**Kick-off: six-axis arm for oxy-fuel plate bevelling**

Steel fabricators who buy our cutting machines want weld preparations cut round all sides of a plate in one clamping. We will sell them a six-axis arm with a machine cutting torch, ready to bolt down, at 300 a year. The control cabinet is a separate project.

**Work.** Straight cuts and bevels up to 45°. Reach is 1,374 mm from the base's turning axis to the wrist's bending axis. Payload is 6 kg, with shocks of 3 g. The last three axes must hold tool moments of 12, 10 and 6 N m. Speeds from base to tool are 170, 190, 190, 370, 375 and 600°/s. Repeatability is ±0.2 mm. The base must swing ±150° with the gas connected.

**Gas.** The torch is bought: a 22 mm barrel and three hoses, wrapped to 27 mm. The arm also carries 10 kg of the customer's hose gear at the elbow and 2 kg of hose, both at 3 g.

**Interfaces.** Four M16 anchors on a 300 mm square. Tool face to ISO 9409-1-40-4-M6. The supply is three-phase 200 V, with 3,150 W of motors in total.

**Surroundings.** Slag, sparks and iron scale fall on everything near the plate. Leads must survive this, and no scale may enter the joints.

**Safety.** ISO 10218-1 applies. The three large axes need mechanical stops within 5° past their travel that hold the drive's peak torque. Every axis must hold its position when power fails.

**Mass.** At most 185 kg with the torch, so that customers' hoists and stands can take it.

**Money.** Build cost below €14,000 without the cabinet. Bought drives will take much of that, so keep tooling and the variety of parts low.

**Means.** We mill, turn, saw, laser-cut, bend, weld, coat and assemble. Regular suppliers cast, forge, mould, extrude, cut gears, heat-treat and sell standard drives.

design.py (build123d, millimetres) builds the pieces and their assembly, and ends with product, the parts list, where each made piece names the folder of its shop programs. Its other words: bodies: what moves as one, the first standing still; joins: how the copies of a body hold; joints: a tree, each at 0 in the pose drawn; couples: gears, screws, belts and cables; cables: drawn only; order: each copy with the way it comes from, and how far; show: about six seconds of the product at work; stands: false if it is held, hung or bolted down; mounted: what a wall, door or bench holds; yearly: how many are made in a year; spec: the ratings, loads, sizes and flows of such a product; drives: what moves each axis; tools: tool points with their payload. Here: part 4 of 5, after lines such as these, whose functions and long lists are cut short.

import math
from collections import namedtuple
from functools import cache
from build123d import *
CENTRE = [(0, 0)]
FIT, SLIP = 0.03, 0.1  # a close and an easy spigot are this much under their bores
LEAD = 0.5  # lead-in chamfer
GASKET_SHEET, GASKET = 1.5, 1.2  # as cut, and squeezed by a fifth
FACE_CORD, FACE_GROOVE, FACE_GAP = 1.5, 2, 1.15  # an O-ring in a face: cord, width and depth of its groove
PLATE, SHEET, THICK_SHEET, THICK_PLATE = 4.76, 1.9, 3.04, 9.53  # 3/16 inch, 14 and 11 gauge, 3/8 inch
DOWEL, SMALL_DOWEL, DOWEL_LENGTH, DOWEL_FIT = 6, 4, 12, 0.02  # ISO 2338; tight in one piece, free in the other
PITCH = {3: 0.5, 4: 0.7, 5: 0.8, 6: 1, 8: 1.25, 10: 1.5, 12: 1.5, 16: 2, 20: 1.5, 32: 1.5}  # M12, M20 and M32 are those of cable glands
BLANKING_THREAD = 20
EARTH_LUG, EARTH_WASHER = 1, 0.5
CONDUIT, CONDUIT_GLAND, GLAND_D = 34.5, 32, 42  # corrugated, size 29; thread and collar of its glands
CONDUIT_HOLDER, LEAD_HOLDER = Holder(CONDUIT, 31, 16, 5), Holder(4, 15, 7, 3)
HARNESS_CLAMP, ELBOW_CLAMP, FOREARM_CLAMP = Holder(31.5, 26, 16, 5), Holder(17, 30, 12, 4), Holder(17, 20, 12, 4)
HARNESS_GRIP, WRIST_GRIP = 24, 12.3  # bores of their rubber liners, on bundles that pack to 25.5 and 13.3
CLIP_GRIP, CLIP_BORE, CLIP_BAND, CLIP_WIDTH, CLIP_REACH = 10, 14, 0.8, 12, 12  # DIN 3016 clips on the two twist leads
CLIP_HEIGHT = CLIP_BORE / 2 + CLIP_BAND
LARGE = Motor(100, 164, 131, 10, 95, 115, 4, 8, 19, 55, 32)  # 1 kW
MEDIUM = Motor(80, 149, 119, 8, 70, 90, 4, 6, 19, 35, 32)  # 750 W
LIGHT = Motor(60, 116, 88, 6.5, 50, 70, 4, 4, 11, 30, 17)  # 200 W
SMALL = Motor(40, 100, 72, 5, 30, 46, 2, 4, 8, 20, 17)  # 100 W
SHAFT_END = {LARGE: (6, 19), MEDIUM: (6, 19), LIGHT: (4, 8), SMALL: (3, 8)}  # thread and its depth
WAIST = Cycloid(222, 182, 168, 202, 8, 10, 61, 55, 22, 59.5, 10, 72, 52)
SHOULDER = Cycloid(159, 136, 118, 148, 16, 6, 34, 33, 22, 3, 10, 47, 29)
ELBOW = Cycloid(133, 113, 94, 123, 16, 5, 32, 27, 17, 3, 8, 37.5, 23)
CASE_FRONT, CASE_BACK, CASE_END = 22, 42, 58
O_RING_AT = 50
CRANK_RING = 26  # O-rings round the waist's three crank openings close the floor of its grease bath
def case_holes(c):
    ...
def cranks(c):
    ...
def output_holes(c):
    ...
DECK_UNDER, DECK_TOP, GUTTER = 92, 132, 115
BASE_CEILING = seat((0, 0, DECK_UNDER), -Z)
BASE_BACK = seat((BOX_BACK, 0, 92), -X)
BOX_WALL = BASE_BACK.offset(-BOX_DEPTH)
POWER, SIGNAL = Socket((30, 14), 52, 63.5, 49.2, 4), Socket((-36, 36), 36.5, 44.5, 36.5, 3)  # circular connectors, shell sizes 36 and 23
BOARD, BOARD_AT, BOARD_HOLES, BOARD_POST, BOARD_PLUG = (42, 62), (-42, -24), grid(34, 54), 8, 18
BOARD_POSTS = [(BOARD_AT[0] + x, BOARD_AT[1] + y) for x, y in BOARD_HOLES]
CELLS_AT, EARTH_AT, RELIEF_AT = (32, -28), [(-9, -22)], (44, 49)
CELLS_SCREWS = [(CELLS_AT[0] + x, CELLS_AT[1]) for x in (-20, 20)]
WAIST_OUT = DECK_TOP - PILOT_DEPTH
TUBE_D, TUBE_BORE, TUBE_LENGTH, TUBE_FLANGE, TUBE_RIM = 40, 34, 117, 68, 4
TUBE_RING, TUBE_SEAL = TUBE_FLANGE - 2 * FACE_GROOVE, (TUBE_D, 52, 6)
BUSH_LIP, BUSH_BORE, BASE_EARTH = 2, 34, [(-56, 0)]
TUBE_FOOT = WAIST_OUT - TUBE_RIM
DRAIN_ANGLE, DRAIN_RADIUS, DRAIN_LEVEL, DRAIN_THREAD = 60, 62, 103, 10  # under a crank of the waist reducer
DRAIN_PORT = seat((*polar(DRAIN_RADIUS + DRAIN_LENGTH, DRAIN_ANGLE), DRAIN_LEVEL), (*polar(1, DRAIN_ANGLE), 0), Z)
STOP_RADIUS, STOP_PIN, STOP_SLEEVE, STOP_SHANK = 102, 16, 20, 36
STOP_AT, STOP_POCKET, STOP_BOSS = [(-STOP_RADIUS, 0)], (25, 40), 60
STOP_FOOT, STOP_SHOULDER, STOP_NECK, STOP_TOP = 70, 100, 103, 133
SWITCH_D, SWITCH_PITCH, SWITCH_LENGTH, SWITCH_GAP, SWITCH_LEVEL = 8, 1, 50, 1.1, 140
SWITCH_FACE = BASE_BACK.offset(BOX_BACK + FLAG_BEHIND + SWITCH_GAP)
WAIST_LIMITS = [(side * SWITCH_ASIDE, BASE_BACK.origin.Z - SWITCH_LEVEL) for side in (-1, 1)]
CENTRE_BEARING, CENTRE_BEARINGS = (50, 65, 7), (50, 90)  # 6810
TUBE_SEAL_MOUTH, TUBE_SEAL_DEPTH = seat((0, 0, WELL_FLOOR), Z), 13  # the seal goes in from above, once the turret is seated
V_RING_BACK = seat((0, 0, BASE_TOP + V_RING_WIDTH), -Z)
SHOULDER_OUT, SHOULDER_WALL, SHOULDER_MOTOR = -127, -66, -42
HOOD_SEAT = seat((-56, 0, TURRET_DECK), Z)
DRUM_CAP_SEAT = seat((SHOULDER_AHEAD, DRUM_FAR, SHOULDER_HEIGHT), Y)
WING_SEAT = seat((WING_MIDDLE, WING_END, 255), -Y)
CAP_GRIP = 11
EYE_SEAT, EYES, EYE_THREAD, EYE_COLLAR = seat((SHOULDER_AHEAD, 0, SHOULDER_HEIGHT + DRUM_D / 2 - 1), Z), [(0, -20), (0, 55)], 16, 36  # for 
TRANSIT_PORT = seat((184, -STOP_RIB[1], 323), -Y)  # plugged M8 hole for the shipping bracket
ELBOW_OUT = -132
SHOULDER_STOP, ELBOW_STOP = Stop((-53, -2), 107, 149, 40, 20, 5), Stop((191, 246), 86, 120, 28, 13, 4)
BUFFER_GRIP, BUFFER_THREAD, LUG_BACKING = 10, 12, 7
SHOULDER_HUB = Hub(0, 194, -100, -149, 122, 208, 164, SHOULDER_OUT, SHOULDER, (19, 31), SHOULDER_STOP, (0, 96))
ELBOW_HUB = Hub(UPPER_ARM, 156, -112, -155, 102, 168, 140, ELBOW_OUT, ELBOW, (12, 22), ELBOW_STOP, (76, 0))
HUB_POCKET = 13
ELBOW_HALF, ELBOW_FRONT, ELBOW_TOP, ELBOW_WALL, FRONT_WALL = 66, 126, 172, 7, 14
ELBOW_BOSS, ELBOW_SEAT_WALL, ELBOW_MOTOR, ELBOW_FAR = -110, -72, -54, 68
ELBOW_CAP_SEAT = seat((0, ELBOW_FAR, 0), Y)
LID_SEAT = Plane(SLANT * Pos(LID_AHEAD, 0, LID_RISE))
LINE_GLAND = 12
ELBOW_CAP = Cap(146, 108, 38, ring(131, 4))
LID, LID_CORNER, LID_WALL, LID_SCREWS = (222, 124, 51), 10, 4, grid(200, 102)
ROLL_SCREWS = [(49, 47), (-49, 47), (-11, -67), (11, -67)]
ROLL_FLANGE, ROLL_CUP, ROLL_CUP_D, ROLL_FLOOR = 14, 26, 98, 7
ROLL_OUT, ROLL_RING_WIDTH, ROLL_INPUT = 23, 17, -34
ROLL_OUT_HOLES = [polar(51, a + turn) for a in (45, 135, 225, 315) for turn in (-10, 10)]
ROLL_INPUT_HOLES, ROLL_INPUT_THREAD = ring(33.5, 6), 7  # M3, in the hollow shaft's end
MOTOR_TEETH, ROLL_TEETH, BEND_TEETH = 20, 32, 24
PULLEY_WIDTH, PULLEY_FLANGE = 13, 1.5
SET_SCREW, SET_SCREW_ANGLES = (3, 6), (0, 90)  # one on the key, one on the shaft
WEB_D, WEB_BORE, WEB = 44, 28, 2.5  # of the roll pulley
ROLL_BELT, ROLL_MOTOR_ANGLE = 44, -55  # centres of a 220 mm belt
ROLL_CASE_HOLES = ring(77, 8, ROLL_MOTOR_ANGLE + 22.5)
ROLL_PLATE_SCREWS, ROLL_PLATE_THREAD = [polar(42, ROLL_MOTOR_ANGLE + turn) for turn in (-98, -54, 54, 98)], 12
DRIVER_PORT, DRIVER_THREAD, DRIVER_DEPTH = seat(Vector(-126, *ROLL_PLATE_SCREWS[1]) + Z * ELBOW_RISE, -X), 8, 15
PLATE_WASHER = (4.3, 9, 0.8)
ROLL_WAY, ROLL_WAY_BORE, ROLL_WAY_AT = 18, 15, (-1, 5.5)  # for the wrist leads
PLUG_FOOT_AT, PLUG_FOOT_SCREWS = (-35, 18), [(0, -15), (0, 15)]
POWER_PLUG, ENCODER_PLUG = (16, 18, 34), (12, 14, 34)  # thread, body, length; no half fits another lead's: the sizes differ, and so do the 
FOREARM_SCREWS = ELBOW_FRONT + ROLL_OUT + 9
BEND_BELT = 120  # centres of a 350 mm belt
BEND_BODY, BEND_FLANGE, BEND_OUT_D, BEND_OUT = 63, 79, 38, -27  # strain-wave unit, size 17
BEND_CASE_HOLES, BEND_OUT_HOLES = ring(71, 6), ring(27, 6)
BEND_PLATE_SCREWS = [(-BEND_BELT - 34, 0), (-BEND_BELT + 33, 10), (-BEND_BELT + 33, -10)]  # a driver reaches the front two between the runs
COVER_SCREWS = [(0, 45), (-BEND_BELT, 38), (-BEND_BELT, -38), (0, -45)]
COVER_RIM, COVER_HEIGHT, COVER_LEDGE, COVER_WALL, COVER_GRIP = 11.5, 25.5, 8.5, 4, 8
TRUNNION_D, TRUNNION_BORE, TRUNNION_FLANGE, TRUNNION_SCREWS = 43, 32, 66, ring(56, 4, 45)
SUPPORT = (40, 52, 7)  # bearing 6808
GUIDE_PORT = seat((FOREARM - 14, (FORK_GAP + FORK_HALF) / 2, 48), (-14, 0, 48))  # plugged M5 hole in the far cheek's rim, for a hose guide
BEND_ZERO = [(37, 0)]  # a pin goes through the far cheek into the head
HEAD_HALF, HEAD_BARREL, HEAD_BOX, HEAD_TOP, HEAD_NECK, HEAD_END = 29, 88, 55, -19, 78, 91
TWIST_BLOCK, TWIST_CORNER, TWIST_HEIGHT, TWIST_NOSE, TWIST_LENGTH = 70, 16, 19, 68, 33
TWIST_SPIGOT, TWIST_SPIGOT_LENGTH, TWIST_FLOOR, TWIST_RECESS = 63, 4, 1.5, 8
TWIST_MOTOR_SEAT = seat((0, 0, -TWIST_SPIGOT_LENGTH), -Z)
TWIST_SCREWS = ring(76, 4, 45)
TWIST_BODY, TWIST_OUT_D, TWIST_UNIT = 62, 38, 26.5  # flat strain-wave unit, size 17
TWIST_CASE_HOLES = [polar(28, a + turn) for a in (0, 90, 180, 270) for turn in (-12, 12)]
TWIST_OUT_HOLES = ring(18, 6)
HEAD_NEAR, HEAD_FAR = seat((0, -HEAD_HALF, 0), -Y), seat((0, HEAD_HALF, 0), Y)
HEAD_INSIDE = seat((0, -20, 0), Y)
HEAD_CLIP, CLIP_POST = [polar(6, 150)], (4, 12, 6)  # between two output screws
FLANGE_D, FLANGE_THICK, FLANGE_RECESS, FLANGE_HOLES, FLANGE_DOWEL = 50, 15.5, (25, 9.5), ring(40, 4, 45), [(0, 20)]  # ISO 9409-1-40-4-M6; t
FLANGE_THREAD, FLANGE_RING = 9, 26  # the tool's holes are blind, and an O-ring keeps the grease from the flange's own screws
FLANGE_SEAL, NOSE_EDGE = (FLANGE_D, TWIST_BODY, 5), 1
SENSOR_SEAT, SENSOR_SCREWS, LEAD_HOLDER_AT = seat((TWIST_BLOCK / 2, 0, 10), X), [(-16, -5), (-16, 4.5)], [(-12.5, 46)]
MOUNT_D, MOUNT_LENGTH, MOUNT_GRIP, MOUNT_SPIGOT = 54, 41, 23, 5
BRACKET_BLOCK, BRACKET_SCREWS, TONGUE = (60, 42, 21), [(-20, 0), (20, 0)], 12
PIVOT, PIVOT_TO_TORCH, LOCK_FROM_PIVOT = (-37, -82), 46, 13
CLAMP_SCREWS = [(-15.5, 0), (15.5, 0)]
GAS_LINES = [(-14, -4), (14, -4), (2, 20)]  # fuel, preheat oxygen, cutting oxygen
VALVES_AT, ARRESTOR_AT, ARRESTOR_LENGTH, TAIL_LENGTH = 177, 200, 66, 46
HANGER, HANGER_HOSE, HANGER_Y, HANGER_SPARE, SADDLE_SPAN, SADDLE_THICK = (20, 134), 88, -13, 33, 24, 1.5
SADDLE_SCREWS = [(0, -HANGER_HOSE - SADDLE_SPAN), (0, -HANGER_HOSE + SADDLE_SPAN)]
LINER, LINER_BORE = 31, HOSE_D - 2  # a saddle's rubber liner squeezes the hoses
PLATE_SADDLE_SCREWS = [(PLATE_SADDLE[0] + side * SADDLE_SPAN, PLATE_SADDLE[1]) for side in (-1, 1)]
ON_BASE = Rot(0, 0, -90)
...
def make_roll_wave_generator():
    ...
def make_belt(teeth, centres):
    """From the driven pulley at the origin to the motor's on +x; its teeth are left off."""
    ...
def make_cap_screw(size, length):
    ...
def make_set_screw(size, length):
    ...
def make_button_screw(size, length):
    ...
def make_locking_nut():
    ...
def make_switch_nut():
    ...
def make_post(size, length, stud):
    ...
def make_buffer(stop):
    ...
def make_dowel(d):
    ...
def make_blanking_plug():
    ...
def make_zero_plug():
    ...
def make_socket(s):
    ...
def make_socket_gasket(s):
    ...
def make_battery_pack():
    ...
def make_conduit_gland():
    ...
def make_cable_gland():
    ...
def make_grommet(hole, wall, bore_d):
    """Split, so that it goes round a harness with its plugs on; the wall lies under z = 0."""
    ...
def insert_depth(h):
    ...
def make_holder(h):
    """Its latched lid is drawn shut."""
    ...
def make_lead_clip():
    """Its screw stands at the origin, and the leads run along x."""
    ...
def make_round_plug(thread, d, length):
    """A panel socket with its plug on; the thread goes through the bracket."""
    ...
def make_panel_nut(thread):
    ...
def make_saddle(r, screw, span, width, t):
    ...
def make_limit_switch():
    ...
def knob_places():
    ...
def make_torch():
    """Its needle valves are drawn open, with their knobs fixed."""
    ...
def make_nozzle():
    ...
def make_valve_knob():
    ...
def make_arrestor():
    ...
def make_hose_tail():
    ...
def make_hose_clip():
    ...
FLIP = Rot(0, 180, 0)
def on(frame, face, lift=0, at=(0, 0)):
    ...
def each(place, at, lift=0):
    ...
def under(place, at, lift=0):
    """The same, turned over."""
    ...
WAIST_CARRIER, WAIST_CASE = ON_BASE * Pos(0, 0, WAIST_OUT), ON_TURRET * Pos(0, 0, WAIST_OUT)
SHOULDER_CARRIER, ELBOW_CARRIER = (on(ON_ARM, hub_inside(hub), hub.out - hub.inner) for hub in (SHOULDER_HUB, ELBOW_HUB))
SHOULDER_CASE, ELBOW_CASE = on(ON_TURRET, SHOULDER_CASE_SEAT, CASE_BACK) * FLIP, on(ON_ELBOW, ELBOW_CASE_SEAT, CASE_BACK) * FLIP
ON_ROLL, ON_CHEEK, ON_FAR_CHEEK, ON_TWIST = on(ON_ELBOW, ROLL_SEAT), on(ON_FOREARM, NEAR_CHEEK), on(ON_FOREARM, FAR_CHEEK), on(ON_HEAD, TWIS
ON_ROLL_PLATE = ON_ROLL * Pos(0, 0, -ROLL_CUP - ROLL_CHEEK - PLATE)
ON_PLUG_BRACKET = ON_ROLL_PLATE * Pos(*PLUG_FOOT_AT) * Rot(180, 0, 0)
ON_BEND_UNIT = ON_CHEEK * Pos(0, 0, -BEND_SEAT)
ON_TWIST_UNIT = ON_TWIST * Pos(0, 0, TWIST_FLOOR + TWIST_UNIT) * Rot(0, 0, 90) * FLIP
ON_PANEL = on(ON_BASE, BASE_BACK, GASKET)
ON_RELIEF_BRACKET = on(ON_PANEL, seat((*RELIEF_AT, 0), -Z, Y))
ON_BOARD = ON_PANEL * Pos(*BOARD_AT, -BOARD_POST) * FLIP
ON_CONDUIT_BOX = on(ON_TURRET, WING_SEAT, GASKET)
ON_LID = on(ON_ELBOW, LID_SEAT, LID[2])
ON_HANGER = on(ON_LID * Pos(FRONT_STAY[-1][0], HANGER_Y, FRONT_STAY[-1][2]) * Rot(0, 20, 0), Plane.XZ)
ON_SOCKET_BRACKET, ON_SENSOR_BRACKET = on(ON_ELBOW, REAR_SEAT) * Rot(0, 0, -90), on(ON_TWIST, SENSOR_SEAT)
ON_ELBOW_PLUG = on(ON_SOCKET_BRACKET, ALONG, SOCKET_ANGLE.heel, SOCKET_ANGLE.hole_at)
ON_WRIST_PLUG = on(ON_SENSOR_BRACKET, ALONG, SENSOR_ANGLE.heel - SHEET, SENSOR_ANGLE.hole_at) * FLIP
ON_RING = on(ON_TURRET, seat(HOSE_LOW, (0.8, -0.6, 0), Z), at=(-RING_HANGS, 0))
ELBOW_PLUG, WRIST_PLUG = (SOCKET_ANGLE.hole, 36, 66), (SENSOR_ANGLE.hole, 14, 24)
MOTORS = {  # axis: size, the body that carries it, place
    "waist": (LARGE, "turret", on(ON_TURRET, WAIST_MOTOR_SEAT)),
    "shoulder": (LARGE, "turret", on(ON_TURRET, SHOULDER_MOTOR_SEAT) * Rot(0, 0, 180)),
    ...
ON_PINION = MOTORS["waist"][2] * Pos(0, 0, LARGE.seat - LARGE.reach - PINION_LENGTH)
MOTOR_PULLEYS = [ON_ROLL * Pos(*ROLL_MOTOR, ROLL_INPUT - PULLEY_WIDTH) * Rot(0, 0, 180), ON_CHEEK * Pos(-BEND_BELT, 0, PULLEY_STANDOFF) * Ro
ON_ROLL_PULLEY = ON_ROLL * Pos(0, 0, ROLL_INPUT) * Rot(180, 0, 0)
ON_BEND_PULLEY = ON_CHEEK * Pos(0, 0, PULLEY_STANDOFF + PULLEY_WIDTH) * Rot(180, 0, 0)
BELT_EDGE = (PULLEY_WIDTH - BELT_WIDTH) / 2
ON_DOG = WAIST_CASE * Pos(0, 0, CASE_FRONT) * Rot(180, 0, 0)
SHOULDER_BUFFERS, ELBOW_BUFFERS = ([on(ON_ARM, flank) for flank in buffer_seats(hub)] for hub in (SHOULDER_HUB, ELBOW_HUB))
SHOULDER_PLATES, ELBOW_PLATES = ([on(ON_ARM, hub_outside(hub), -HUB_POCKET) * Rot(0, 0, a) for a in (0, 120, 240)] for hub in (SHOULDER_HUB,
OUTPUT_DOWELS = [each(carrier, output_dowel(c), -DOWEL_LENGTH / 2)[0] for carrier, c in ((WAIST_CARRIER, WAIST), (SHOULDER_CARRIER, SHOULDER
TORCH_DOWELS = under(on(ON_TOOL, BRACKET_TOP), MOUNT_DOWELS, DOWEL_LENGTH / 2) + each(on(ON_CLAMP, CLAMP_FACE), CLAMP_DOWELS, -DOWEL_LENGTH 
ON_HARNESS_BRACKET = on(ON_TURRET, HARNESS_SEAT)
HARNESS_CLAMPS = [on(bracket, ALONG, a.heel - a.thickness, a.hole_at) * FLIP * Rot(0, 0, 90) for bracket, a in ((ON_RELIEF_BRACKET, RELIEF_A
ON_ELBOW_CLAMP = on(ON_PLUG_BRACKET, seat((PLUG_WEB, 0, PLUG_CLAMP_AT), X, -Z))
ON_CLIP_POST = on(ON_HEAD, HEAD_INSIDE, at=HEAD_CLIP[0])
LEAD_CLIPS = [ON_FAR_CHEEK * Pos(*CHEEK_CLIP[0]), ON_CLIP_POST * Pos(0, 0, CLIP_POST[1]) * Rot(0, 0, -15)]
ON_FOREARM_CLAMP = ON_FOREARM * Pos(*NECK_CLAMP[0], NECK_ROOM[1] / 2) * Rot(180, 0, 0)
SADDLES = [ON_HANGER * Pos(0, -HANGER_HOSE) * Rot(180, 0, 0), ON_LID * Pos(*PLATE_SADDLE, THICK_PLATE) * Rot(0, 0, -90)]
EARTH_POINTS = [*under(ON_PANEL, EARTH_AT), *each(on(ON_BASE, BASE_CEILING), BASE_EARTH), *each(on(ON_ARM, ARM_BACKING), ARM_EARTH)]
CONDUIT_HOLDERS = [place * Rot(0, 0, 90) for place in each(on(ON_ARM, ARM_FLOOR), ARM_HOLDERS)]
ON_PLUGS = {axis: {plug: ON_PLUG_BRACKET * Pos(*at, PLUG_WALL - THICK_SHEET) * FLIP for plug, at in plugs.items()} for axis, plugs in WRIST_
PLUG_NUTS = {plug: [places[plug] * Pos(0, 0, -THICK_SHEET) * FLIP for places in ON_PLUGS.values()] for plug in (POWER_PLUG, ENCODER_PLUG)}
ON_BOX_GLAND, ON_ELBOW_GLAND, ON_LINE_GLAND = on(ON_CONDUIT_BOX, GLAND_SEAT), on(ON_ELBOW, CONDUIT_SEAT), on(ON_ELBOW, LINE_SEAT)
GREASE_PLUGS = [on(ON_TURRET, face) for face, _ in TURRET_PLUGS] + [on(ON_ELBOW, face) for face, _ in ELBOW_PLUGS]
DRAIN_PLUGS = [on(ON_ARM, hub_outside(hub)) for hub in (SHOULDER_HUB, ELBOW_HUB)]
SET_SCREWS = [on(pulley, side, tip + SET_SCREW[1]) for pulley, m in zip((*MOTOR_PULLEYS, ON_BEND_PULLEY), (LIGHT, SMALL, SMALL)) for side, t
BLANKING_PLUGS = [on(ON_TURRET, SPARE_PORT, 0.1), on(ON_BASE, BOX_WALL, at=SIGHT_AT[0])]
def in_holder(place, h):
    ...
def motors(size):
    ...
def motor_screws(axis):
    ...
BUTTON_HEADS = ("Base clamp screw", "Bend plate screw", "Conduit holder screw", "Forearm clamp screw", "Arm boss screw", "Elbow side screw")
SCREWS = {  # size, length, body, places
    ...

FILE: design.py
    "Shoulder buffer screw": (SHOULDER_STOP.screw, 20, "upper arm", [place * Pos(0, 0, BUFFER_GRIP) for place in SHOULDER_BUFFERS]),
    "Shoulder motor screw": (8, 25, "turret", motor_screws("shoulder")),
    "Shoulder gear screw": (6, 35, "shoulder rotor", under(SHOULDER_CASE, CENTRE, INPUT_SCREW_SEAT)),
    "Shoulder hub screw": (10, 30, "upper arm", each(on(ON_ARM, hub_outside(SHOULDER_HUB)), output_holes(SHOULDER), THICK_SHEET - HUB_POCKET)),
    "Elbow hub screw": (8, 25, "upper arm", each(on(ON_ARM, hub_outside(ELBOW_HUB)), output_holes(ELBOW), THICK_SHEET - HUB_POCKET)),
    "Elbow case screw": (5, 30, "elbow", under(ELBOW_CASE, case_holes(ELBOW), CASE_FRONT)),
    "Elbow buffer screw": (ELBOW_STOP.screw, 20, "upper arm", [place * Pos(0, 0, BUFFER_GRIP) for place in ELBOW_BUFFERS]),
    "Elbow motor screw": (6, 18, "elbow", motor_screws("elbow")),
    "Elbow gear screw": (6, 45, "elbow rotor", under(ELBOW_CASE, CENTRE, INPUT_SCREW_SEAT)),
    "Elbow cap screw": (5, 20, "elbow", each(on(ON_ELBOW, ELBOW_CAP_SEAT), ELBOW_CAP.screws, GASKET + CAP_GRIP)),
    "Elbow cover screw": (6, 60, "elbow", each(ON_LID, LID_SCREWS[:1])),
    "Hose plate screw": (6, 70, "elbow", each(ON_LID, LID_SCREWS[1:], THICK_PLATE)),
    "Socket bracket screw": (4, 12, "elbow", each(ON_SOCKET_BRACKET, SOCKET_ANGLE.screws, PLATE)),
    "Saddle screw": (5, 14, "elbow", each(ON_HANGER, SADDLE_SCREWS, PLATE)),
    "Plate saddle screw": (5, 10, "elbow", each(ON_LID, PLATE_SADDLE_SCREWS, THICK_PLATE + SADDLE_THICK)),
    "Roll housing screw": (6, 20, "elbow", each(ON_ROLL, ROLL_SCREWS, ROLL_FLANGE - ROLL_SINK)),
    "Roll case screw": (4, 16, "elbow", under(ON_ROLL, ROLL_CASE_HOLES, -ROLL_CUP)),
    "Roll pulley screw": (3, 8, "roll input", each(ON_ROLL_PULLEY, ROLL_INPUT_HOLES, PULLEY_WIDTH + WEB)),
    "Roll plate screw": (4, 16, "elbow", under(ON_ROLL_PLATE, ROLL_PLATE_SCREWS, -PLATE_WASHER[2])),
    "Plug bracket screw": (4, 8, "elbow", each(ON_PLUG_BRACKET, PLUG_FOOT_SCREWS, THICK_SHEET)),
    "Elbow clamp screw": (4, 10, "elbow", under(ON_ELBOW_CLAMP, CENTRE, -THICK_SHEET)),
    "Roll motor screw": (4, 12, "elbow", motor_screws("roll")),
    "Forearm screw": (4, 20, "forearm", each(on(ON_FOREARM, ALONG), ROLL_OUT_HOLES, FOREARM_SCREWS)),
    "Bend case screw": (3, 10, "forearm", each(ON_CHEEK, BEND_CASE_HOLES, BEND_RIM)),
    "Bend plate screw": (4, 12, "forearm", each(ON_CHEEK, BEND_PLATE_SCREWS, PLATE)),
    "Bend motor screw": (4, 10, "forearm", motor_screws("bend")),
    "Trunnion screw": (4, 10, "forearm", each(ON_FAR_CHEEK, TRUNNION_SCREWS, TRUNNION_RIM)),
    "Cheek clip screw": (4, 10, "forearm", each(LEAD_CLIPS[0], CENTRE, 2 * CLIP_BAND)),
    "Head clip screw": (4, 8, "head", each(LEAD_CLIPS[1], CENTRE, 2 * CLIP_BAND)),
    "Belt cover screw": (3, 16, "forearm", each(ON_CHEEK, COVER_SCREWS, GASKET + COVER_GRIP)),
    "Cable cover screw": (3, 16, "forearm", each(ON_FAR_CHEEK, COVER_SCREWS, GASKET + COVER_GRIP)),
    "Head screw": (4, 16, "head", each(on(ON_HEAD, HEAD_INSIDE), BEND_OUT_HOLES)),
    "Twist case screw": (3, 12, "head", under(ON_TWIST, TWIST_CASE_HOLES, -TWIST_SPIGOT_LENGTH)),
    "Twist motor screw": (4, 10, "head", motor_screws("twist")),
    "Wave generator screw": (3, 8, "twist rotor", under(ON_TWIST_UNIT, CENTRE, WAVE_NOSE - WAVE_WASHER[2])),
    "Twist housing screw": (4, 25, "head", each(ON_TWIST, TWIST_SCREWS, TWIST_HEIGHT)),
    "Sensor bracket screw": (3, 6, "head", each(ON_SENSOR_BRACKET, SENSOR_SCREWS, SHEET)),
    "Lead holder screw": (3, 8, "head", under(ON_SENSOR_BRACKET, LEAD_HOLDER_AT)),
    "Flange screw": (3, 12, "tool", under(ON_TOOL, TWIST_OUT_HOLES, FLANGE_RECESS[1])),
    "Mount screw": (6, 30, "tool", under(ON_TOOL, FLANGE_HOLES, -MOUNT_GRIP)),
    "Torch bracket screw": (6, 25, "tool", each(on(ON_TOOL, BRACKET_UNDER), BRACKET_SCREWS, -BRACKET_SINK)),
    "Pivot screw": (8, 25, "tool", each(on(ON_TOOL, BRACKET_FACE), [PIVOT], 1.6)),
    "Lock screw": (5, 20, "tool", each(on(ON_TOOL, BRACKET_FACE), [LOCK])),
    "Clamp screw": (5, 25, "tool", each(on(ON_CLAMP, CAP_BACK), CLAMP_SCREWS, -CAP_SINK)),
}


def screws(name):
    size, length, _, places = SCREWS[name]
    return [place * (make_button_screw if name in BUTTON_HEADS else make_cap_screw)(size, length) for place in places]


def copies(places, piece):
    return [place * piece for place in places]


def stacked(place, heights):
    return [place * Pos(0, 0, z) for z in heights]


if __name__ == "__main__":
    assembly = Compound(children=[
        ON_BASE * make_base(),  # Base-1
        ON_BASE * Pos(0, 0, TUBE_FOOT) * make_guard_tube(),  # Guard tube-1
        ON_BASE * Pos(0, 0, WAIST_OUT - FACE_GAP / 2) * make_o_ring(TUBE_RING),  # Tube O-ring-1
        *copies(each(WAIST_CARRIER, cranks(WAIST), -FACE_GAP / 2), make_o_ring(CRANK_RING)),  # Crank O-ring
        on(ON_BASE, BASE_CEILING, 2) * make_grommet(TUBE_D, TUBE_FOOT - DECK_UNDER, BUSH_BORE),  # Harness bush-1
        *copies(under(on(ON_BASE, SWITCH_FACE), WAIST_LIMITS), make_limit_switch()),  # Limit switch
        *copies(each(on(ON_BASE, BOX_WALL), WAIST_LIMITS), make_switch_nut()),  # Switch nut
        ON_BASE * Pos(*STOP_AT[0], STOP_FOOT) * make_stop_pin(),  # Stop pin-1
        ON_BASE * Pos(*STOP_AT[0], STOP_NECK) * make_ring(STOP_PIN, STOP_SLEEVE, STOP_TOP - STOP_NECK - 1),  # Waist stop sleeve-1
        on(ON_BASE, DRAIN_PORT) * make_set_screw(DRAIN_THREAD, 10),  # Waist drain plug-1
        *copies(HARNESS_CLAMPS, make_holder(HARNESS_CLAMP)),  # Harness clamp
        *copies([in_holder(clamp, HARNESS_CLAMP) for clamp in HARNESS_CLAMPS], make_ring(HARNESS_GRIP, HARNESS_CLAMP.bore, HARNESS_CLAMP.width)),  # Harness liner
        ON_HARNESS_BRACKET * make_harness_bracket(),  # Harness bracket-1
        ON_RELIEF_BRACKET * make_relief_bracket(),  # Relief bracket-1
        on(ON_BASE, BASE_BACK) * make_panel_gasket(),  # Panel gasket-1
        ON_PANEL * make_connector_plate(),  # Connector plate-1
        ON_PANEL * Pos(*POWER.at, PLATE) * make_socket_gasket(POWER),  # Power socket gasket-1
        ON_PANEL * Pos(*SIGNAL.at, PLATE) * make_socket_gasket(SIGNAL),  # Signal socket gasket-1
        ON_PANEL * Pos(*POWER.at, PLATE + GASKET) * make_socket(POWER),  # Power socket-1
        ON_PANEL * Pos(*SIGNAL.at, PLATE + GASKET) * make_socket(SIGNAL),  # Signal socket-1
        ON_PANEL * Pos(*CELLS_AT) * make_battery_pack(),  # Battery pack-1
        *copies(under(ON_PANEL, BOARD_POSTS), make_post(3, BOARD_POST, 4.5)),  # Board post
        ON_BOARD * make_battery_board(),  # Battery board-1
        *copies(EARTH_POINTS, make_ring(4.3, 9, EARTH_LUG)),  # Earth lug
        *copies([place * Pos(0, 0, EARTH_LUG) for place in EARTH_POINTS], make_ring(4.3, 8, EARTH_WASHER)),  # Toothed washer
        ON_TURRET * make_turret(),  # Turret-1
        on(ON_TURRET, HOOD_SEAT) * make_hood_gasket(),  # Hood gasket-1
        on(ON_TURRET, HOOD_SEAT, GASKET) * make_waist_hood(),  # Waist hood-1
        on(ON_TURRET, WING_SEAT) * make_box_gasket(),  # Box gasket-1
        ON_CONDUIT_BOX * make_conduit_box(),  # Conduit box-1
        ON_BOX_GLAND * make_conduit_gland(),  # Conduit gland-1
        on(ON_TURRET, DRUM_CAP_SEAT) * make_drum_gasket(),  # Drum gasket-1
        on(ON_TURRET, DRUM_CAP_SEAT, GASKET) * make_drum_cap(),  # Drum cap-1
        ON_PINION * make_waist_pinion(),  # Waist pinion-1
        ON_PINION * FLIP * make_ring(6.6, 24, 2),  # Pinion washer-1
        WAIST_CASE * make_centre_gear(),  # Centre gear-1
        *copies(stacked(WAIST_CASE, CENTRE_BEARINGS), make_inner_ring(CENTRE_BEARING)),  # Centre bearing inner
        *copies(stacked(WAIST_CASE, CENTRE_BEARINGS), make_outer_ring(CENTRE_BEARING)),  # Centre bearing outer
        on(ON_TURRET, TUBE_SEAL_MOUTH, TUBE_SEAL[2] - TUBE_SEAL_DEPTH) * FLIP * make_lip_seal(*TUBE_SEAL),  # Tube seal-1
        on(ON_TURRET, V_RING_BACK) * make_v_ring(),  # Skirt seal-1
        ON_DOG * make_waist_dog(),  # Waist dog-1
        *copies(OUTPUT_DOWELS, make_dowel(DOWEL)),  # Output dowel
        *copies([motor * Pos(0, 0, -FACE_GAP / 2) for motor in motors(LARGE)], make_o_ring(LARGE.spigot)),  # Large O-ring
        *copies([motor * Pos(0, 0, -FACE_GAP / 2) for motor in motors(MEDIUM)], make_o_ring(MEDIUM.spigot)),  # Medium O-ring
        WAIST_CASE * make_pin_ring(WAIST),  # Waist pin ring-1
        WAIST_CARRIER * make_carrier(WAIST),  # Waist carrier-1
        *copies(stacked(WAIST_CARRIER, DISCS), make_cycloid_disc(WAIST)),  # Waist cycloid disc
        *copies(each(WAIST_CARRIER, cranks(WAIST)), make_crankshaft(WAIST)),  # Waist crankshaft
        *copies(stacked(WAIST_CASE, MAIN_BEARINGS), make_main_bearing(WAIST)),  # Waist main bearing
        WAIST_CASE * Pos(0, 0, 8) * make_lip_seal(WAIST.out - FIT, WAIST.out + 8, 7),  # Waist lip seal-1
        WAIST_CASE * Pos(0, 0, O_RING_AT) * make_o_ring(WAIST.pilot - 3.5, 2),  # Waist O-ring-1
        SHOULDER_CASE * make_pin_ring(SHOULDER),  # Shoulder pin ring-1
        SHOULDER_CARRIER * make_carrier(SHOULDER),  # Shoulder carrier-1
        *copies(stacked(SHOULDER_CARRIER, DISCS), make_cycloid_disc(SHOULDER)),  # Shoulder cycloid disc
        *copies(each(SHOULDER_CARRIER, cranks(SHOULDER)), make_crankshaft(SHOULDER)),  # Shoulder crankshaft
        *copies(stacked(SHOULDER_CASE, MAIN_BEARINGS), make_main_bearing(SHOULDER)),  # Shoulder main bearing
        SHOULDER_CASE * Pos(0, 0, 8) * make_lip_seal(SHOULDER.out - FIT, SHOULDER.out + 8, 7),  # Shoulder lip seal-1
        SHOULDER_CASE * Pos(0, 0, O_RING_AT) * make_o_ring(SHOULDER.pilot - 3.5, 2),  # Shoulder O-ring-1
        ELBOW_CASE * make_pin_ring(ELBOW),  # Elbow pin ring-1
        ELBOW_CARRIER * make_carrier(ELBOW),  # Elbow carrier-1
        *copies(stacked(ELBOW_CARRIER, DISCS), make_cycloid_disc(ELBOW)),  # Elbow cycloid disc
        *copies(each(ELBOW_CARRIER, cranks(ELBOW)), make_crankshaft(ELBOW)),  # Elbow crankshaft
        *copies(stacked(ELBOW_CASE, MAIN_BEARINGS), make_main_bearing(ELBOW)),  # Elbow main bearing
        ELBOW_CASE * Pos(0, 0, 8) * make_lip_seal(ELBOW.out - FIT, ELBOW.out + 8, 7),  # Elbow lip seal-1
        ELBOW_CASE * Pos(0, 0, O_RING_AT) * make_o_ring(ELBOW.pilot - 3.5, 2),  # Elbow O-ring-1
        MOTORS["shoulder"][2] * Pos(0, 0, SHOULDER_OUT - SHOULDER_MOTOR) * make_input_gear(SHOULDER, LARGE, SHOULDER_MOTOR - SHOULDER_OUT),  # Shoulder input gear-1
        MOTORS["elbow"][2] * Pos(0, 0, ELBOW_OUT - ELBOW_MOTOR) * make_input_gear(ELBOW, MEDIUM, ELBOW_MOTOR - ELBOW_OUT),  # Elbow input gear-1
        *copies(motors(LARGE), make_stator(LARGE)),  # Large stator
        *copies(motors(LARGE), make_rotor(LARGE)),  # Large rotor
        *copies(motors(LARGE), make_brake(LARGE)),  # Large brake
        *copies(motors(LARGE), make_encoder(LARGE)),  # Large encoder
        *copies([motor * plug for motor in motors(LARGE) for plug in plug_places(LARGE)], make_plug(LARGE)),  # Large plug
        *copies(motors(MEDIUM), make_stator(MEDIUM)),  # Medium stator
        *copies(motors(MEDIUM), make_rotor(MEDIUM)),  # Medium rotor
        *copies(motors(MEDIUM), make_brake(MEDIUM)),  # Medium brake
        *copies(motors(MEDIUM), make_encoder(MEDIUM)),  # Medium encoder
        *copies([motor * plug for motor in motors(MEDIUM) for plug in plug_places(MEDIUM)], make_plug(MEDIUM)),  # Medium plug
        *copies(motors(LIGHT), make_stator(LIGHT)),  # Roll stator
        *copies(motors(LIGHT), make_rotor(LIGHT)),  # Roll rotor
        *copies(motors(LIGHT), make_brake(LIGHT)),  # Roll brake
        *copies(motors(LIGHT), make_encoder(LIGHT)),  # Roll encoder
        *copies([motor * plug for motor in motors(LIGHT) for plug in plug_places(LIGHT)], make_plug(LIGHT)),  # Roll plug
        *copies(motors(SMALL), make_stator(SMALL)),  # Small stator
        *copies(motors(SMALL), make_rotor(SMALL)),  # Small rotor
        *copies(motors(SMALL), make_brake(SMALL)),  # Small brake
        *copies(motors(SMALL), make_encoder(SMALL)),  # Small encoder
        *copies([motor * plug for motor in motors(SMALL) for plug in plug_places(SMALL)], make_plug(SMALL)),  # Small plug
        ON_ARM * make_upper_arm(),  # Upper arm-1
        *copies(SHOULDER_PLATES, make_shoulder_hub_plate()),  # Shoulder hub plate
        *copies(ELBOW_PLATES, make_elbow_hub_plate()),  # Elbow hub plate
        *copies(SHOULDER_BUFFERS, make_buffer(SHOULDER_STOP)),  # Shoulder buffer
        *copies(ELBOW_BUFFERS, make_buffer(ELBOW_STOP)),  # Elbow buffer
        *copies(CONDUIT_HOLDERS, make_holder(CONDUIT_HOLDER)),  # Conduit holder
        ON_ELBOW * make_elbow_housing(),  # Elbow housing-1
        on(ON_ELBOW, LID_SEAT) * make_elbow_gasket(),  # Elbow gasket-1
        on(ON_ELBOW, LID_SEAT) * make_elbow_cover(),  # Elbow cover-1
        on(ON_ELBOW, ELBOW_CAP_SEAT) * make_elbow_cap_gasket(),  # Elbow cap gasket-1
        on(ON_ELBOW, ELBOW_CAP_SEAT, GASKET) * make_elbow_cap(),  # Elbow cap-1
        ON_ELBOW_GLAND * make_conduit_gland(),  # Conduit gland-2

        ON_LINE_GLAND * make_cable_gland(),  # Tool line gland-1
        ON_ROLL_PLATE * Pos(*ROLL_WAY_AT) * FLIP * make_grommet(ROLL_WAY, PLATE, ROLL_WAY_BORE),  # Grommet-1
        ON_PLUG_BRACKET * make_plug_bracket(),  # Plug bracket-1
        ON_ELBOW_CLAMP * make_holder(ELBOW_CLAMP),  # Elbow clamp-1
        in_holder(ON_ELBOW_CLAMP, ELBOW_CLAMP) * make_ring(WRIST_GRIP, ELBOW_CLAMP.bore, ELBOW_CLAMP.width),  # Elbow liner-1
        ON_PLUGS["bend"][POWER_PLUG] * make_round_plug(*POWER_PLUG),  # Bend power plug-1
        ON_PLUGS["twist"][POWER_PLUG] * make_round_plug(*POWER_PLUG),  # Twist power plug-1
        ON_PLUGS["bend"][ENCODER_PLUG] * make_round_plug(*ENCODER_PLUG),  # Bend encoder plug-1
        ON_PLUGS["twist"][ENCODER_PLUG] * make_round_plug(*ENCODER_PLUG),  # Twist encoder plug-1
        *copies(PLUG_NUTS[POWER_PLUG], make_panel_nut(POWER_PLUG[0])),  # Power plug nut
        *copies(PLUG_NUTS[ENCODER_PLUG], make_panel_nut(ENCODER_PLUG[0])),  # Encoder plug nut
        ON_ROLL * make_roll_housing(),  # Roll housing-1
        ON_ROLL * make_roll_circular_spline(),  # Roll circular spline-1
        ON_ROLL * make_roll_flexspline(),  # Roll flexspline-1
        ON_ROLL * make_roll_wave_generator(),  # Roll wave generator-1
        *copies(under(ON_ROLL_PLATE, ROLL_PLATE_SCREWS), make_ring(*PLATE_WASHER)),  # Roll plate washer
        ON_ROLL_PLATE * make_roll_motor_plate(),  # Roll motor plate-1
        ON_ROLL_PULLEY * make_roll_pulley(),  # Roll pulley-1
        MOTOR_PULLEYS[0] * make_roll_motor_pulley(),  # Roll motor pulley-1
        MOTOR_PULLEYS[1] * make_motor_pulley(),  # Motor pulley-1
        ON_ROLL * Pos(0, 0, ROLL_INPUT - PULLEY_WIDTH + BELT_EDGE) * Rot(0, 0, ROLL_MOTOR_ANGLE) * make_belt(ROLL_TEETH, ROLL_BELT),  # Roll belt-1
        ON_FOREARM * make_forearm(),  # Forearm-1
        on(ON_FOREARM, ALONG, ELBOW_FRONT + ROLL_OUT) * make_roll_sleeve(),  # Roll sleeve-1
        ON_FOREARM_CLAMP * make_holder(FOREARM_CLAMP),  # Forearm clamp-1
        in_holder(ON_FOREARM_CLAMP, FOREARM_CLAMP) * make_ring(WRIST_GRIP, FOREARM_CLAMP.bore, FOREARM_CLAMP.width),  # Forearm liner-1
        ON_BEND_UNIT * make_circular_spline(BEND_WAVE),  # Bend circular spline-1
        on(ON_HEAD, HEAD_NEAR, -HEAD_HALF - BEND_OUT) * make_flexspline(BEND_WAVE),  # Bend flexspline-1
        ON_BEND_UNIT * make_wave_generator(BEND_WAVE),  # Bend wave generator-1
        ON_CHEEK * make_bend_motor_plate(),  # Bend motor plate-1
        ON_BEND_PULLEY * make_bend_pulley(),  # Bend pulley-1
        ON_CHEEK * Pos(0, 0, PULLEY_STANDOFF + BELT_EDGE) * Rot(0, 0, 180) * make_belt(BEND_TEETH, BEND_BELT),  # Bend belt-1
        ON_FAR_CHEEK * make_trunnion(),  # Trunnion-1
        *copies(LEAD_CLIPS, make_lead_clip()),  # Lead clip
        *copies([on(clip, ALONG, -CLIP_WIDTH / 2, (CLIP_REACH, CLIP_HEIGHT)) for clip in LEAD_CLIPS], make_ring(CLIP_GRIP, CLIP_BORE, CLIP_WIDTH)),  # Clip liner
        ON_CLIP_POST * make_post(*CLIP_POST),  # Clip post-1
        *copies([ON_CHEEK, ON_FAR_CHEEK], make_wrist_gasket()),  # Wrist gasket
        *copies([side * Pos(0, 0, GASKET) for side in (ON_CHEEK, ON_FAR_CHEEK)], make_wrist_cover()),  # Wrist cover
        ON_HEAD * make_wrist_head(),  # Wrist head-1
        on(ON_HEAD, HEAD_FAR, -SUPPORT[2]) * make_inner_ring(SUPPORT),  # Support bearing inner-1
        on(ON_HEAD, HEAD_FAR, -SUPPORT[2]) * make_outer_ring(SUPPORT),  # Support bearing outer-1
        ON_TWIST * make_twist_housing(),  # Twist housing-1
        on(ON_TWIST, TWIST_MOTOR_SEAT, -FACE_GAP / 2) * make_o_ring(SMALL.spigot),  # Small O-ring-1
        ON_TWIST_UNIT * make_circular_spline(TWIST_WAVE),  # Twist circular spline-1
        on(ON_TOOL, FLANGE_BACK) * make_flexspline(TWIST_WAVE),  # Twist flexspline-1
        ON_TWIST_UNIT * make_wave_generator(TWIST_WAVE),  # Twist wave generator-1
        ON_TWIST_UNIT * Pos(0, 0, WAVE_NOSE) * FLIP * make_ring(*WAVE_WASHER),  # Wave generator washer-1
        ON_TWIST * Pos(0, 0, TWIST_LENGTH - LEAD) * FLIP * make_lip_seal(*FLANGE_SEAL),  # Flange seal-1
        ON_SENSOR_BRACKET * make_sensor_bracket(),  # Sensor bracket-1
        *copies(each(ON_SENSOR_BRACKET, LEAD_HOLDER_AT, SHEET), make_holder(LEAD_HOLDER)),  # Lead holder
        ON_WRIST_PLUG * make_round_plug(*WRIST_PLUG),  # Wrist connector-1
        ON_WRIST_PLUG * Pos(0, 0, -SHEET) * FLIP * make_panel_nut(WRIST_PLUG[0]),  # Wrist connector nut-1
        ON_TOOL * make_tool_flange(),  # Tool flange-1
        on(ON_TOOL, FLANGE_BACK, -FACE_GAP / 2) * make_o_ring(FLANGE_RING),  # Flange O-ring-1
        ON_TOOL * Pos(*FLANGE_DOWEL[0], -DOWEL_LENGTH / 2) * make_dowel(DOWEL),  # Flange dowel-1
        *copies(TORCH_DOWELS, make_dowel(SMALL_DOWEL)),  # Torch dowel
        ON_TOOL * make_tool_mount(),  # Tool mount-1
        ON_TOOL * make_torch_bracket(),  # Torch bracket-1
        on(ON_TOOL, BRACKET_FACE, at=PIVOT) * make_ring(8.4, 16, 1.6),  # Pivot washer-1
        ON_CLAMP * make_torch_clamp(),  # Torch clamp-1
        ON_CLAMP * make_clamp_cap(),  # Clamp cap-1
        ON_TORCH * make_torch(),  # Torch-1
        ON_TORCH * make_nozzle(),  # Nozzle-1
        *copies([ON_TORCH * place for place in knob_places()], make_valve_knob()),  # Valve knob
        *copies(each(ON_TORCH, GAS_LINES, ARRESTOR_AT), make_arrestor()),  # Arrestor
        *copies(each(ON_TORCH, GAS_LINES, ARRESTOR_AT + ARRESTOR_LENGTH), make_hose_tail()),  # Hose tail
        *copies([tail * Rot(0, 0, turn) for tail, turn in zip(each(ON_TORCH, GAS_LINES, ARRESTOR_AT + ARRESTOR_LENGTH + 28), (180, 0, 90))], make_hose_clip()),  # Hose clip
        ON_LID * make_hose_plate(),  # Hose plate-1
        ON_LID * make_front_stay(),  # Front stay-1
        ON_LID * make_stay_brace(),  # Stay brace-1
        ON_LID * make_rear_stay(),  # Rear stay-1
        ON_HANGER * make_hose_hanger(),  # Hose hanger-1
        *copies(SADDLES, make_saddle(LINER / 2, 5, SADDLE_SPAN, HANGER[0], SADDLE_THICK)),  # Hose saddle
        *copies([on(saddle, ALONG, -HANGER[0] / 2 - 1, (0, LINER / 2)) for saddle in SADDLES], make_ring(LINER_BORE, LINER, HANGER[0] + 2)),  # Saddle liner
        *copies(under(ON_HANGER, SADDLE_SCREWS, -SADDLE_THICK), make_locking_nut()),  # Saddle nut
        ON_RING * make_hose_ring(),  # Hose ring-1
        ON_SOCKET_BRACKET * make_socket_bracket(),  # Socket bracket-1
        ON_ELBOW_PLUG * make_round_plug(*ELBOW_PLUG),  # Elbow connector-1
        ON_ELBOW_PLUG * Pos(0, 0, -PLATE) * FLIP * make_panel_nut(ELBOW_PLUG[0]),  # Elbow connector nut-1
        *copies(BLANKING_PLUGS, make_blanking_plug()),  # Blanking plug
        on(ON_TURRET, TRANSIT_PORT) * make_set_screw(8, 8),  # Transit plug-1
        on(ON_FOREARM, GUIDE_PORT, -0.5) * make_set_screw(5, 5),  # Guide plug-1
        ON_FAR_CHEEK * Pos(*BEND_ZERO[0]) * make_zero_plug(),  # Zero plug-1
        on(ON_ELBOW, DRIVER_PORT, -4.5) * make_set_screw(DRIVER_THREAD, 8),  # Access plug-1
        *copies(GREASE_PLUGS, make_set_screw(6, 8)),  # Grease plug
        *copies(DRAIN_PLUGS, make_set_screw(6, 8)),  # Hub drain plug
        *copies(each(on(ON_TURRET, EYE_SEAT), EYES), make_set_screw(EYE_THREAD, 16)),  # Eyebolt plug
        *copies(SET_SCREWS, make_set_screw(*SET_SCREW)),  # Pulley set screw
        *screws("Waist output screw"),  # Waist output screw
        *screws("Waist case screw"),  # Waist case screw
        *screws("Waist dog screw"),  # Waist dog screw
        *screws("Waist motor screw"),  # Waist motor screw
        *screws("Pinion screw"),  # Pinion screw
        *screws("Panel screw"),  # Panel screw
        *screws("Socket screw"),  # Socket screw
        *screws("Power socket screw"),  # Power socket screw
        *screws("Stop pin screw"),  # Stop pin screw
        *screws("Relief bracket screw"),  # Relief bracket screw
        *screws("Base clamp screw"),  # Base clamp screw
        *screws("Turret clamp screw"),  # Turret clamp screw
        *screws("Harness bracket screw"),  # Harness bracket screw
        *screws("Forearm clamp screw"),  # Forearm clamp screw
        *screws("Battery screw"),  # Battery screw
        *screws("Board screw"),  # Board screw
        *screws("Panel earth screw"),  # Panel earth screw
        *screws("Base earth screw"),  # Base earth screw
        *screws("Arm earth screw"),  # Arm earth screw
        *screws("Conduit holder screw"),  # Conduit holder screw
        *screws("Arm boss screw"),  # Arm boss screw
        *screws("Elbow side screw"),  # Elbow side screw
        *screws("Hood screw"),  # Hood screw
        *screws("Conduit box screw"),  # Conduit box screw
        *screws("Drum cap screw"),  # Drum cap screw
        *screws("Shoulder case screw"),  # Shoulder case screw
        *screws("Shoulder buffer screw"),  # Shoulder buffer screw
        *screws("Shoulder motor screw"),  # Shoulder motor screw
        *screws("Shoulder gear screw"),  # Shoulder gear screw
        *screws("Shoulder hub screw"),  # Shoulder hub screw
        *screws("Elbow hub screw"),  # Elbow hub screw
        *screws("Elbow case screw"),  # Elbow case screw
        *screws("Elbow buffer screw"),  # Elbow buffer screw
        *screws("Elbow motor screw"),  # Elbow motor screw
        *screws("Elbow gear screw"),  # Elbow gear screw
        *screws("Elbow cap screw"),  # Elbow cap screw
        *screws("Elbow cover screw"),  # Elbow cover screw
        *screws("Hose plate screw"),  # Hose plate screw
        *screws("Socket bracket screw"),  # Socket bracket screw
        *screws("Saddle screw"),  # Saddle screw
        *screws("Plate saddle screw"),  # Plate saddle screw
        *screws("Roll housing screw"),  # Roll housing screw
        *screws("Roll case screw"),  # Roll case screw
        *screws("Roll pulley screw"),  # Roll pulley screw
        *screws("Roll plate screw"),  # Roll plate screw
        *screws("Plug bracket screw"),  # Plug bracket screw
        *screws("Elbow clamp screw"),  # Elbow clamp screw
        *screws("Roll motor screw"),  # Roll motor screw
        *screws("Forearm screw"),  # Forearm screw
        *screws("Bend case screw"),  # Bend case screw
        *screws("Bend plate screw"),  # Bend plate screw
        *screws("Bend motor screw"),  # Bend motor screw
        *screws("Trunnion screw"),  # Trunnion screw
        *screws("Cheek clip screw"),  # Cheek clip screw
        *screws("Head clip screw"),  # Head clip screw
        *screws("Belt cover screw"),  # Belt cover screw
        *screws("Cable cover screw"),  # Cable cover screw
        *screws("Head screw"),  # Head screw
        *screws("Twist case screw"),  # Twist case screw
        *screws("Twist motor screw"),  # Twist motor screw
        *screws("Wave generator screw"),  # Wave generator screw
        *screws("Twist housing screw"),  # Twist housing screw
        *screws("Sensor bracket screw"),  # Sensor bracket screw
        *screws("Lead holder screw"),  # Lead holder screw
        *screws("Flange screw"),  # Flange screw
        *screws("Mount screw"),  # Mount screw
        *screws("Torch bracket screw"),  # Torch bracket screw
        *screws("Pivot screw"),  # Pivot screw
        *screws("Lock screw"),  # Lock screw
        *screws("Clamp screw"),  # Clamp screw
    ])


# ================================================================ product
def point(place, x=0, y=0, z=0):
    return [round(v, 3) for v in (place * Pos(x, y, z)).position]


def way(place, x=0, y=0, z=1):
    return [round(v, 6) for v in ((place * Pos(x, y, z)).position - place.position).normalized()]


def named(piece, *numbers):
    return [f"{piece}-{n}" for n in numbers]


def first(*pieces):
    return [f"{piece}-1" for piece in pieces]


def made(material, finish, *pieces):
    return {piece: {"folder": piece.lower().replace(" ", "_"), "material": material, "finish": finish} for piece in pieces}


def bought(name, finish, grams, threads=(), material="steel"):
    return {"bought": name, "finish": finish, "material": material, "grams": grams, **({"threads": list(threads)} if threads else {})}


def thread(size, start, end, at=CENTRE, male=False, pitch=None):
    return [{"male": male, "d": size, "pitch": pitch or PITCH[size], "from": [x, y, start], "to": [x, y, end]} for x, y in at]


WHITE, GREY = "#e6e5e1 paint", "#2e2f33 paint"
MOTOR_NAMES = {LARGE: "Large", MEDIUM: "Medium", LIGHT: "Roll", SMALL: "Small"}
WAIST_UNIT = "hollow cycloidal reducer, size 50C, 32.54:1, 490 N m, with centre gear"
SHOULDER_UNIT = "cycloidal reducer, size 42, 141:1, 412 N m, with input gear"
ELBOW_UNIT = "cycloidal reducer, size 25, 126:1, 245 N m, with input gear"
ROLL_UNIT = "hollow strain wave reducer, size 25, 50:1, 39 N m, sealed, with crossed roller bearing"
BEND_UNIT = "strain wave reducer, size 17, 80:1, 22 N m, sealed, with crossed roller bearing and input shaft"
TWIST_UNIT_NAME = "flat strain wave reducer, size 17, 50:1, 11 N m, 23 N m peak, with crossed roller bearing"
TORCH_UNIT = "three-hose oxy-fuel machine cutting torch with needle valves and nozzle"
LEAD_CLIP_UNIT = "rubber-lined cable clip DIN 3016, 10 x 12"


def motor_pieces(m, rating, grams):
    name, size = f"AC servo motor 200 V {rating}, with 24 V brake, absolute encoder, shaft seal and plugs", MOTOR_NAMES[m]
    return {f"{size} stator": bought(name, "black paint", grams[0]),
            f"{size} rotor": bought(name, "steel", grams[1], thread(SHAFT_END[m][0], -m.reach, SHAFT_END[m][1] - m.reach)),
            f"{size} brake": bought(name, "blackened steel", grams[2]),
            f"{size} encoder": bought(name, "#a02820 plastic", grams[3], material="PBT-GF30"),
            f"{size} plug": bought(name, "black plastic", grams[4], material="PBT-GF30")}


def cycloid_pieces(axis, c, name, grams):
    return {f"{axis} pin ring": bought(name, "blackened steel", grams[0]),
            f"{axis} carrier": bought(name, "steel", grams[1], thread(c.out_screw, 0, 19, output_holes(c))),
            f"{axis} cycloid disc": bought(name, "steel", grams[2]),
            f"{axis} crankshaft": bought(name, "steel", grams[3]),
            f"{axis} main bearing": bought(name, "chrome", grams[4]),
            f"{axis} lip seal": bought(name, "black rubber", 15, material="rubber NBR"),
            f"{axis} O-ring": {"bought": f"ORING {c.pilot - 3.5}x2"}}


def lined_clamp(where, h, grip, grams):
    name = f"hinged cable clamp with rubber liner, closing to {grip}, stand-off {h.height}, with M{h.screw} insert"
    return {f"{where} clamp": bought(name, "black plastic", grams[0], thread(h.screw, 0, insert_depth(h)), "PA6"),
            f"{where} liner": bought(name, "black rubber", grams[1], material="rubber NBR")}


def wrist_plug_pieces(axis, key):
    return {f"{axis} power plug": bought(f"circular panel connector M16 with plug, key {key}, 5 poles and earth, 250 V 5 A", "chrome", 30, thread(POWER_PLUG[0], 0, -9, male=True, pitch=1), "brass"),
            f"{axis} encoder plug": bought(f"screened circular panel connector M12 with plug, key {key}, 8 poles, 30 V 2 A", "chrome", 20, thread(ENCODER_PLUG[0], 0, -9, male=True, pitch=1), "brass")}


PIECES = {
    **made("cast iron", GREY, "Base", "Turret"),
    **made("aluminium A356", GREY, "Waist hood", "Conduit box", "Drum cap"),
    **made("aluminium A356", WHITE, "Upper arm", "Elbow housing", "Elbow cover", "Elbow cap", "Forearm", "Wrist cover", "Wrist head"),
    **made("aluminium 6061-T6", WHITE, "Roll housing", "Twist housing"),
    **made("aluminium 6061-T6", "aluminium", "Motor pulley", "Roll motor pulley", "Roll pulley", "Bend pulley", "Torch clamp", "Clamp cap"),
    **made("aluminium 6061-T6", "#2a2a2e anodised aluminium", "Torch bracket"),
    **made("steel C45", "blackened steel", "Guard tube", "Trunnion", "Tool flange", "Tool mount"),
    **made("steel C45", WHITE, "Shoulder hub plate", "Elbow hub plate"),
    **made("acetal (POM)", "white plastic", "Roll sleeve"),
    **made("alloy steel 42CrMo4", "blackened steel", "Waist dog", "Stop pin"),
    **made("case-hardening steel 16MnCr5", "steel", "Waist pinion"),
    **made("mild steel S235", "zinc steel", "Connector plate", "Roll motor plate", "Bend motor plate", "Harness bracket", "Relief bracket", "Plug bracket"),
    **made("mild steel S235", WHITE, "Socket bracket", "Sensor bracket", "Hose plate", "Hose hanger", "Hose ring"),
    **made("structural steel S355", WHITE, "Front stay", "Stay brace", "Rear stay"),
    **made("rubber NBR", "black rubber", "Hood gasket", "Box gasket", "Drum gasket", "Panel gasket"),
    **made("rubber NBR", "#c8c8c4 rubber", "Elbow gasket", "Elbow cap gasket", "Wrist gasket"),
    **made("FR4", "green plastic", "Battery board"),
    **motor_pieces(LARGE, "1 kW 3.18 N m", (2600, 950, 900, 200, 25)),
    **motor_pieces(MEDIUM, "750 W 2.39 N m", (1650, 650, 650, 120, 15)),
    **motor_pieces(LIGHT, "200 W 0.64 N m", (650, 220, 380, 60, 6)),
    **motor_pieces(SMALL, "100 W 0.32 N m", (330, 100, 200, 40, 3)),
    **cycloid_pieces("Waist", WAIST, WAIST_UNIT, (2600, 5000, 1150, 200, 450)),
    **cycloid_pieces("Shoulder", SHOULDER, SHOULDER_UNIT, (1900, 2300, 500, 160, 250)),
    **cycloid_pieces("Elbow", ELBOW, ELBOW_UNIT, (1350, 1300, 270, 90, 170)),
    "Centre gear": bought(WAIST_UNIT, "steel", 1450),
    "Shoulder input gear": bought(SHOULDER_UNIT, "steel", 160),
    "Elbow input gear": bought(ELBOW_UNIT, "steel", 170),
    "Roll circular spline": bought(ROLL_UNIT, "blackened steel", 750, thread(4, ROLL_FOOT, ROLL_FOOT + 12, ROLL_CASE_HOLES)),
    "Roll flexspline": bought(ROLL_UNIT, "steel", 750, thread(4, ROLL_OUT, ROLL_OUT - 14, ROLL_OUT_HOLES)),
    "Roll wave generator": bought(ROLL_UNIT, "steel", 480, thread(3, ROLL_INPUT - PULLEY_WIDTH, ROLL_INPUT - PULLEY_WIDTH + ROLL_INPUT_THREAD, ROLL_INPUT_HOLES)),
    "Bend circular spline": bought(BEND_UNIT, "blackened steel", 400),
    "Bend flexspline": bought(BEND_UNIT, "steel", 120, thread(4, 0, 11, BEND_OUT_HOLES)),
    "Bend wave generator": bought(BEND_UNIT, "steel", 100),
    "Twist circular spline": bought(TWIST_UNIT_NAME, "blackened steel", 290, thread(3, TWIST_UNIT, TWIST_UNIT - 9, TWIST_CASE_HOLES)),
    "Twist flexspline": bought(TWIST_UNIT_NAME, "steel", 110, thread(3, 0, 11, TWIST_OUT_HOLES)),
    "Twist wave generator": bought(TWIST_UNIT_NAME, "steel", 60),
    "Centre bearing inner": bought("ball bearing 6810 C3, 50 x 65 x 7", "steel", 27),
    "Centre bearing outer": bought("ball bearing 6810 C3, 50 x 65 x 7", "steel", 25),
    "Support bearing inner": bought("ball bearing 6808-2RS, 40 x 52 x 7", "steel", 17),
    "Support bearing outer": bought("ball bearing 6808-2RS, 40 x 52 x 7", "steel", 16),
    "Tube seal": bought("shaft seal 40 x 52 x 6", "black rubber", 8, material="rubber NBR"),
    "Skirt seal": bought("V-ring VL-250, free bore 225, for seats of 235 to 265", "black rubber", 28, material="rubber NBR"),
    "Flange seal": bought("shaft seal 50 x 62 x 5", "black rubber", 7, material="rubber NBR"),
    "Roll belt": bought("timing belt HTD 220-5M-9", "black rubber", 8, material="rubber CR"),
    "Bend belt": bought("timing belt HTD 350-5M-9", "black rubber", 12, material="rubber CR"),
    "Pinion washer": bought("shaft end washer 6.6 x 24 x 2", "steel", 7),
    "Wave generator washer": bought("shaft end washer 3.2 x 10 x 1", "steel", 0.6),
    "Waist stop sleeve": bought("urethane tube 16 x 20, 95 Shore A, cut to length", "black rubber", 4, material="TPU"),
    "Shoulder buffer": bought("urethane block buffer 42 x 20 x 40, 95 Shore A, with a moulded-in washer", "black rubber", 38, material="TPU"),
    "Elbow buffer": bought("urethane block buffer 34 x 13 x 28, 95 Shore A, with a moulded-in washer", "black rubber", 14, material="TPU"),
    "Blanking plug": bought("blanking plug M20 x 1.5", "black plastic", 5, thread(BLANKING_THREAD, 0, -9, male=True), "PA6"),
    "Zero plug": bought("push-in blanking plug for a 4 mm hole", "black rubber", 0.2, material="rubber NBR"),
    "Clip post": bought("hexagon spacer M4 x 12, male and female", "zinc steel", 4, thread(4, 0, -CLIP_POST[2], male=True) + thread(4, CLIP_POST[1], CLIP_POST[1] - 9)),
    "Board post": bought("hexagon spacer M3 x 8, male and female", "brass", 2, thread(3, 0, -4.5, male=True) + thread(3, BOARD_POST, BOARD_POST - 7), "brass"),
    "Power socket": bought("keyed circular flange socket, shell 36, 500 V, 7 poles of 23 A and 40 poles of 13 A, crimp contacts, IP67", "black plastic", 150, material="PA6-GF30 V0"),
    "Signal socket": bought("keyed circular flange socket, shell 23, 55 poles, 250 V 7.5 A, crimp contacts, IP67", "black plastic", 50, material="PA6-GF30 V0"),
    "Power socket gasket": bought("flange gasket for shell 36", "black rubber", 3, material="rubber CR"),
    "Signal socket gasket": bought("flange gasket for shell 23", "black rubber", 2, material="rubber CR"),
    "Battery pack": bought("encoder battery holder with two ER14505 3.6 V primary cells, fused, with leads", "black plastic", 55,
                           thread(3, 0, -9, [(x - CELLS_AT[0], 0) for x, _ in CELLS_SCREWS]), "ABS"),
    "Earth lug": bought("ring terminal M4", "brass", 0.4, material="brass"),
    "Toothed washer": bought("toothed lock washer DIN 6798 A4.3", "zinc steel", 0.15),
    "Conduit gland": bought("conduit gland M32 x 1.5", "black plastic", 16, thread(CONDUIT_GLAND, 0, -8, male=True), "PA6"),
    "Conduit holder": bought("conduit clamp, size 29, with M5 insert", "black plastic", 20, thread(5, 0, 12), "PA6"),
    **lined_clamp("Harness", HARNESS_CLAMP, HARNESS_GRIP, (14, 6)),
    **lined_clamp("Elbow", ELBOW_CLAMP, WRIST_GRIP, (9, 1.5)),
    **lined_clamp("Forearm", FOREARM_CLAMP, WRIST_GRIP, (6, 1.5)),
    "Lead clip": bought(LEAD_CLIP_UNIT, "zinc steel", 5),
    "Clip liner": bought(LEAD_CLIP_UNIT, "black rubber", 1, material="rubber NBR"),
    "Lead holder": bought("stand-off cable clamp 4, with M3 insert", "black plastic", 2, thread(3, 0, 8), "PA6"),
    **wrist_plug_pieces("Bend", "A"),
    **wrist_plug_pieces("Twist", "B"),
    "Power plug nut": bought("panel nut M16 x 1", "chrome", 4, thread(POWER_PLUG[0], 0, 3, pitch=1), "brass"),
    "Encoder plug nut": bought("panel nut M12 x 1", "chrome", 3, thread(ENCODER_PLUG[0], 0, 3, pitch=1), "brass"),
    "Grommet": bought("split cable grommet for an 18 mm hole", "black rubber", 2, material="rubber NBR"),
    "Elbow connector": bought("circular panel connector M22 with plug and nut, 24 V", "black plastic", 70, thread(22, 0, -9, male=True, pitch=1), "PA6"),
    "Elbow connector nut": bought("panel nut M22 x 1", "black plastic", 3, thread(22, 0, 3, pitch=1), "PA6"),
    "Wrist connector": bought("circular panel connector M8 with plug, 24 V", "chrome", 14, thread(8, 0, -9, male=True, pitch=1), "brass"),
    "Wrist connector nut": bought("panel nut M8 x 1", "chrome", 2, thread(8, 0, 3, pitch=1), "brass"),
    "Harness bush": bought("split cable bushing for a 40 mm hole", "black rubber", 18, material="rubber NBR"),
    "Limit switch": bought("inductive limit switch M8 x 1, 2 mm, 24 V, normally closed", "chrome", 15, thread(SWITCH_D, 0, 8 - SWITCH_LENGTH, male=True, pitch=SWITCH_PITCH), "brass"),
    "Hose saddle": bought("rubber-lined pipe saddle 25", "zinc steel", 27),
    "Saddle liner": bought("rubber-lined pipe saddle 25", "black rubber", 7, material="rubber EPDM"),
    # the fuel line's unions are left-handed and its arrestor is for fuel gas
    "Torch": bought(TORCH_UNIT, "brass", 480, thread(14, ARRESTOR_AT, ARRESTOR_AT + 10, GAS_LINES, True, 1.5), "brass"),
    "Nozzle": bought(TORCH_UNIT, "copper", 40, material="copper"),
    "Valve knob": bought(TORCH_UNIT, "brass", 25, material="brass"),
    "Arrestor": bought("flashback arrestor M14 x 1.5", "brass", 110, thread(14, 0, 11, pitch=1.5) + thread(14, ARRESTOR_LENGTH, ARRESTOR_LENGTH + 10, male=True, pitch=1.5), "brass"),
    "Hose tail": bought("hose tail with union nut M14 x 1.5", "chrome", 30, thread(14, 0, 11, pitch=1.5), "brass"),
    "Hose clip": bought("worm-drive hose clip DIN 3017, 12 to 20 x 9", "zinc steel", 9),
    "Flange dowel": {"bought": "ISO2338 6x12"},
    "Output dowel": {"bought": "ISO2338 6x12"},
    "Torch dowel": {"bought": "ISO2338 4x12"},
    "Pivot washer": {"bought": "ISO7089 M8"},
    "Roll plate washer": {"bought": "ISO7089 M4"},
    "Switch nut": {"bought": "ISO4035 M8x1"},
    "Saddle nut": {"bought": "ISO7040 M5"},
    "Tool line gland": {"bought": f"GLAND M{LINE_GLAND}"},
    **{f"{name} O-ring": {"bought": f"ORING {d}x{FACE_CORD}"} for name, d in (("Tube", TUBE_RING), ("Crank", CRANK_RING), ("Flange", FLANGE_RING), ("Large", LARGE.spigot), ("Medium", MEDIUM.spigot), ("Small", SMALL.spigot))},
    "Grease plug": {"bought": "ISO4026 M6x8"},  # the plugs go in with thread sealant
    "Hub drain plug": {"bought": "ISO4026 M6x8", "finish": WHITE},
    "Waist drain plug": {"bought": f"ISO4026 M{DRAIN_THREAD}x10"},
    "Eyebolt plug": {"bought": f"ISO4026 M{EYE_THREAD}x16", "finish": GREY},
    "Transit plug": {"bought": "ISO4026 M8x8", "finish": "zinc steel"},
    "Guide plug": {"bought": "ISO4026 M5x5"},
    "Access plug": {"bought": f"ISO4026 M{DRIVER_THREAD}x8", "finish": "zinc steel"},
    "Pulley set screw": {"bought": f"ISO4026 M{SET_SCREW[0]}x{SET_SCREW[1]}"},
    **{name: {"bought": f"ISO{7380 if name in BUTTON_HEADS else 4762} M{size}x{length}"} for name, (size, length, _, _) in SCREWS.items()},
}
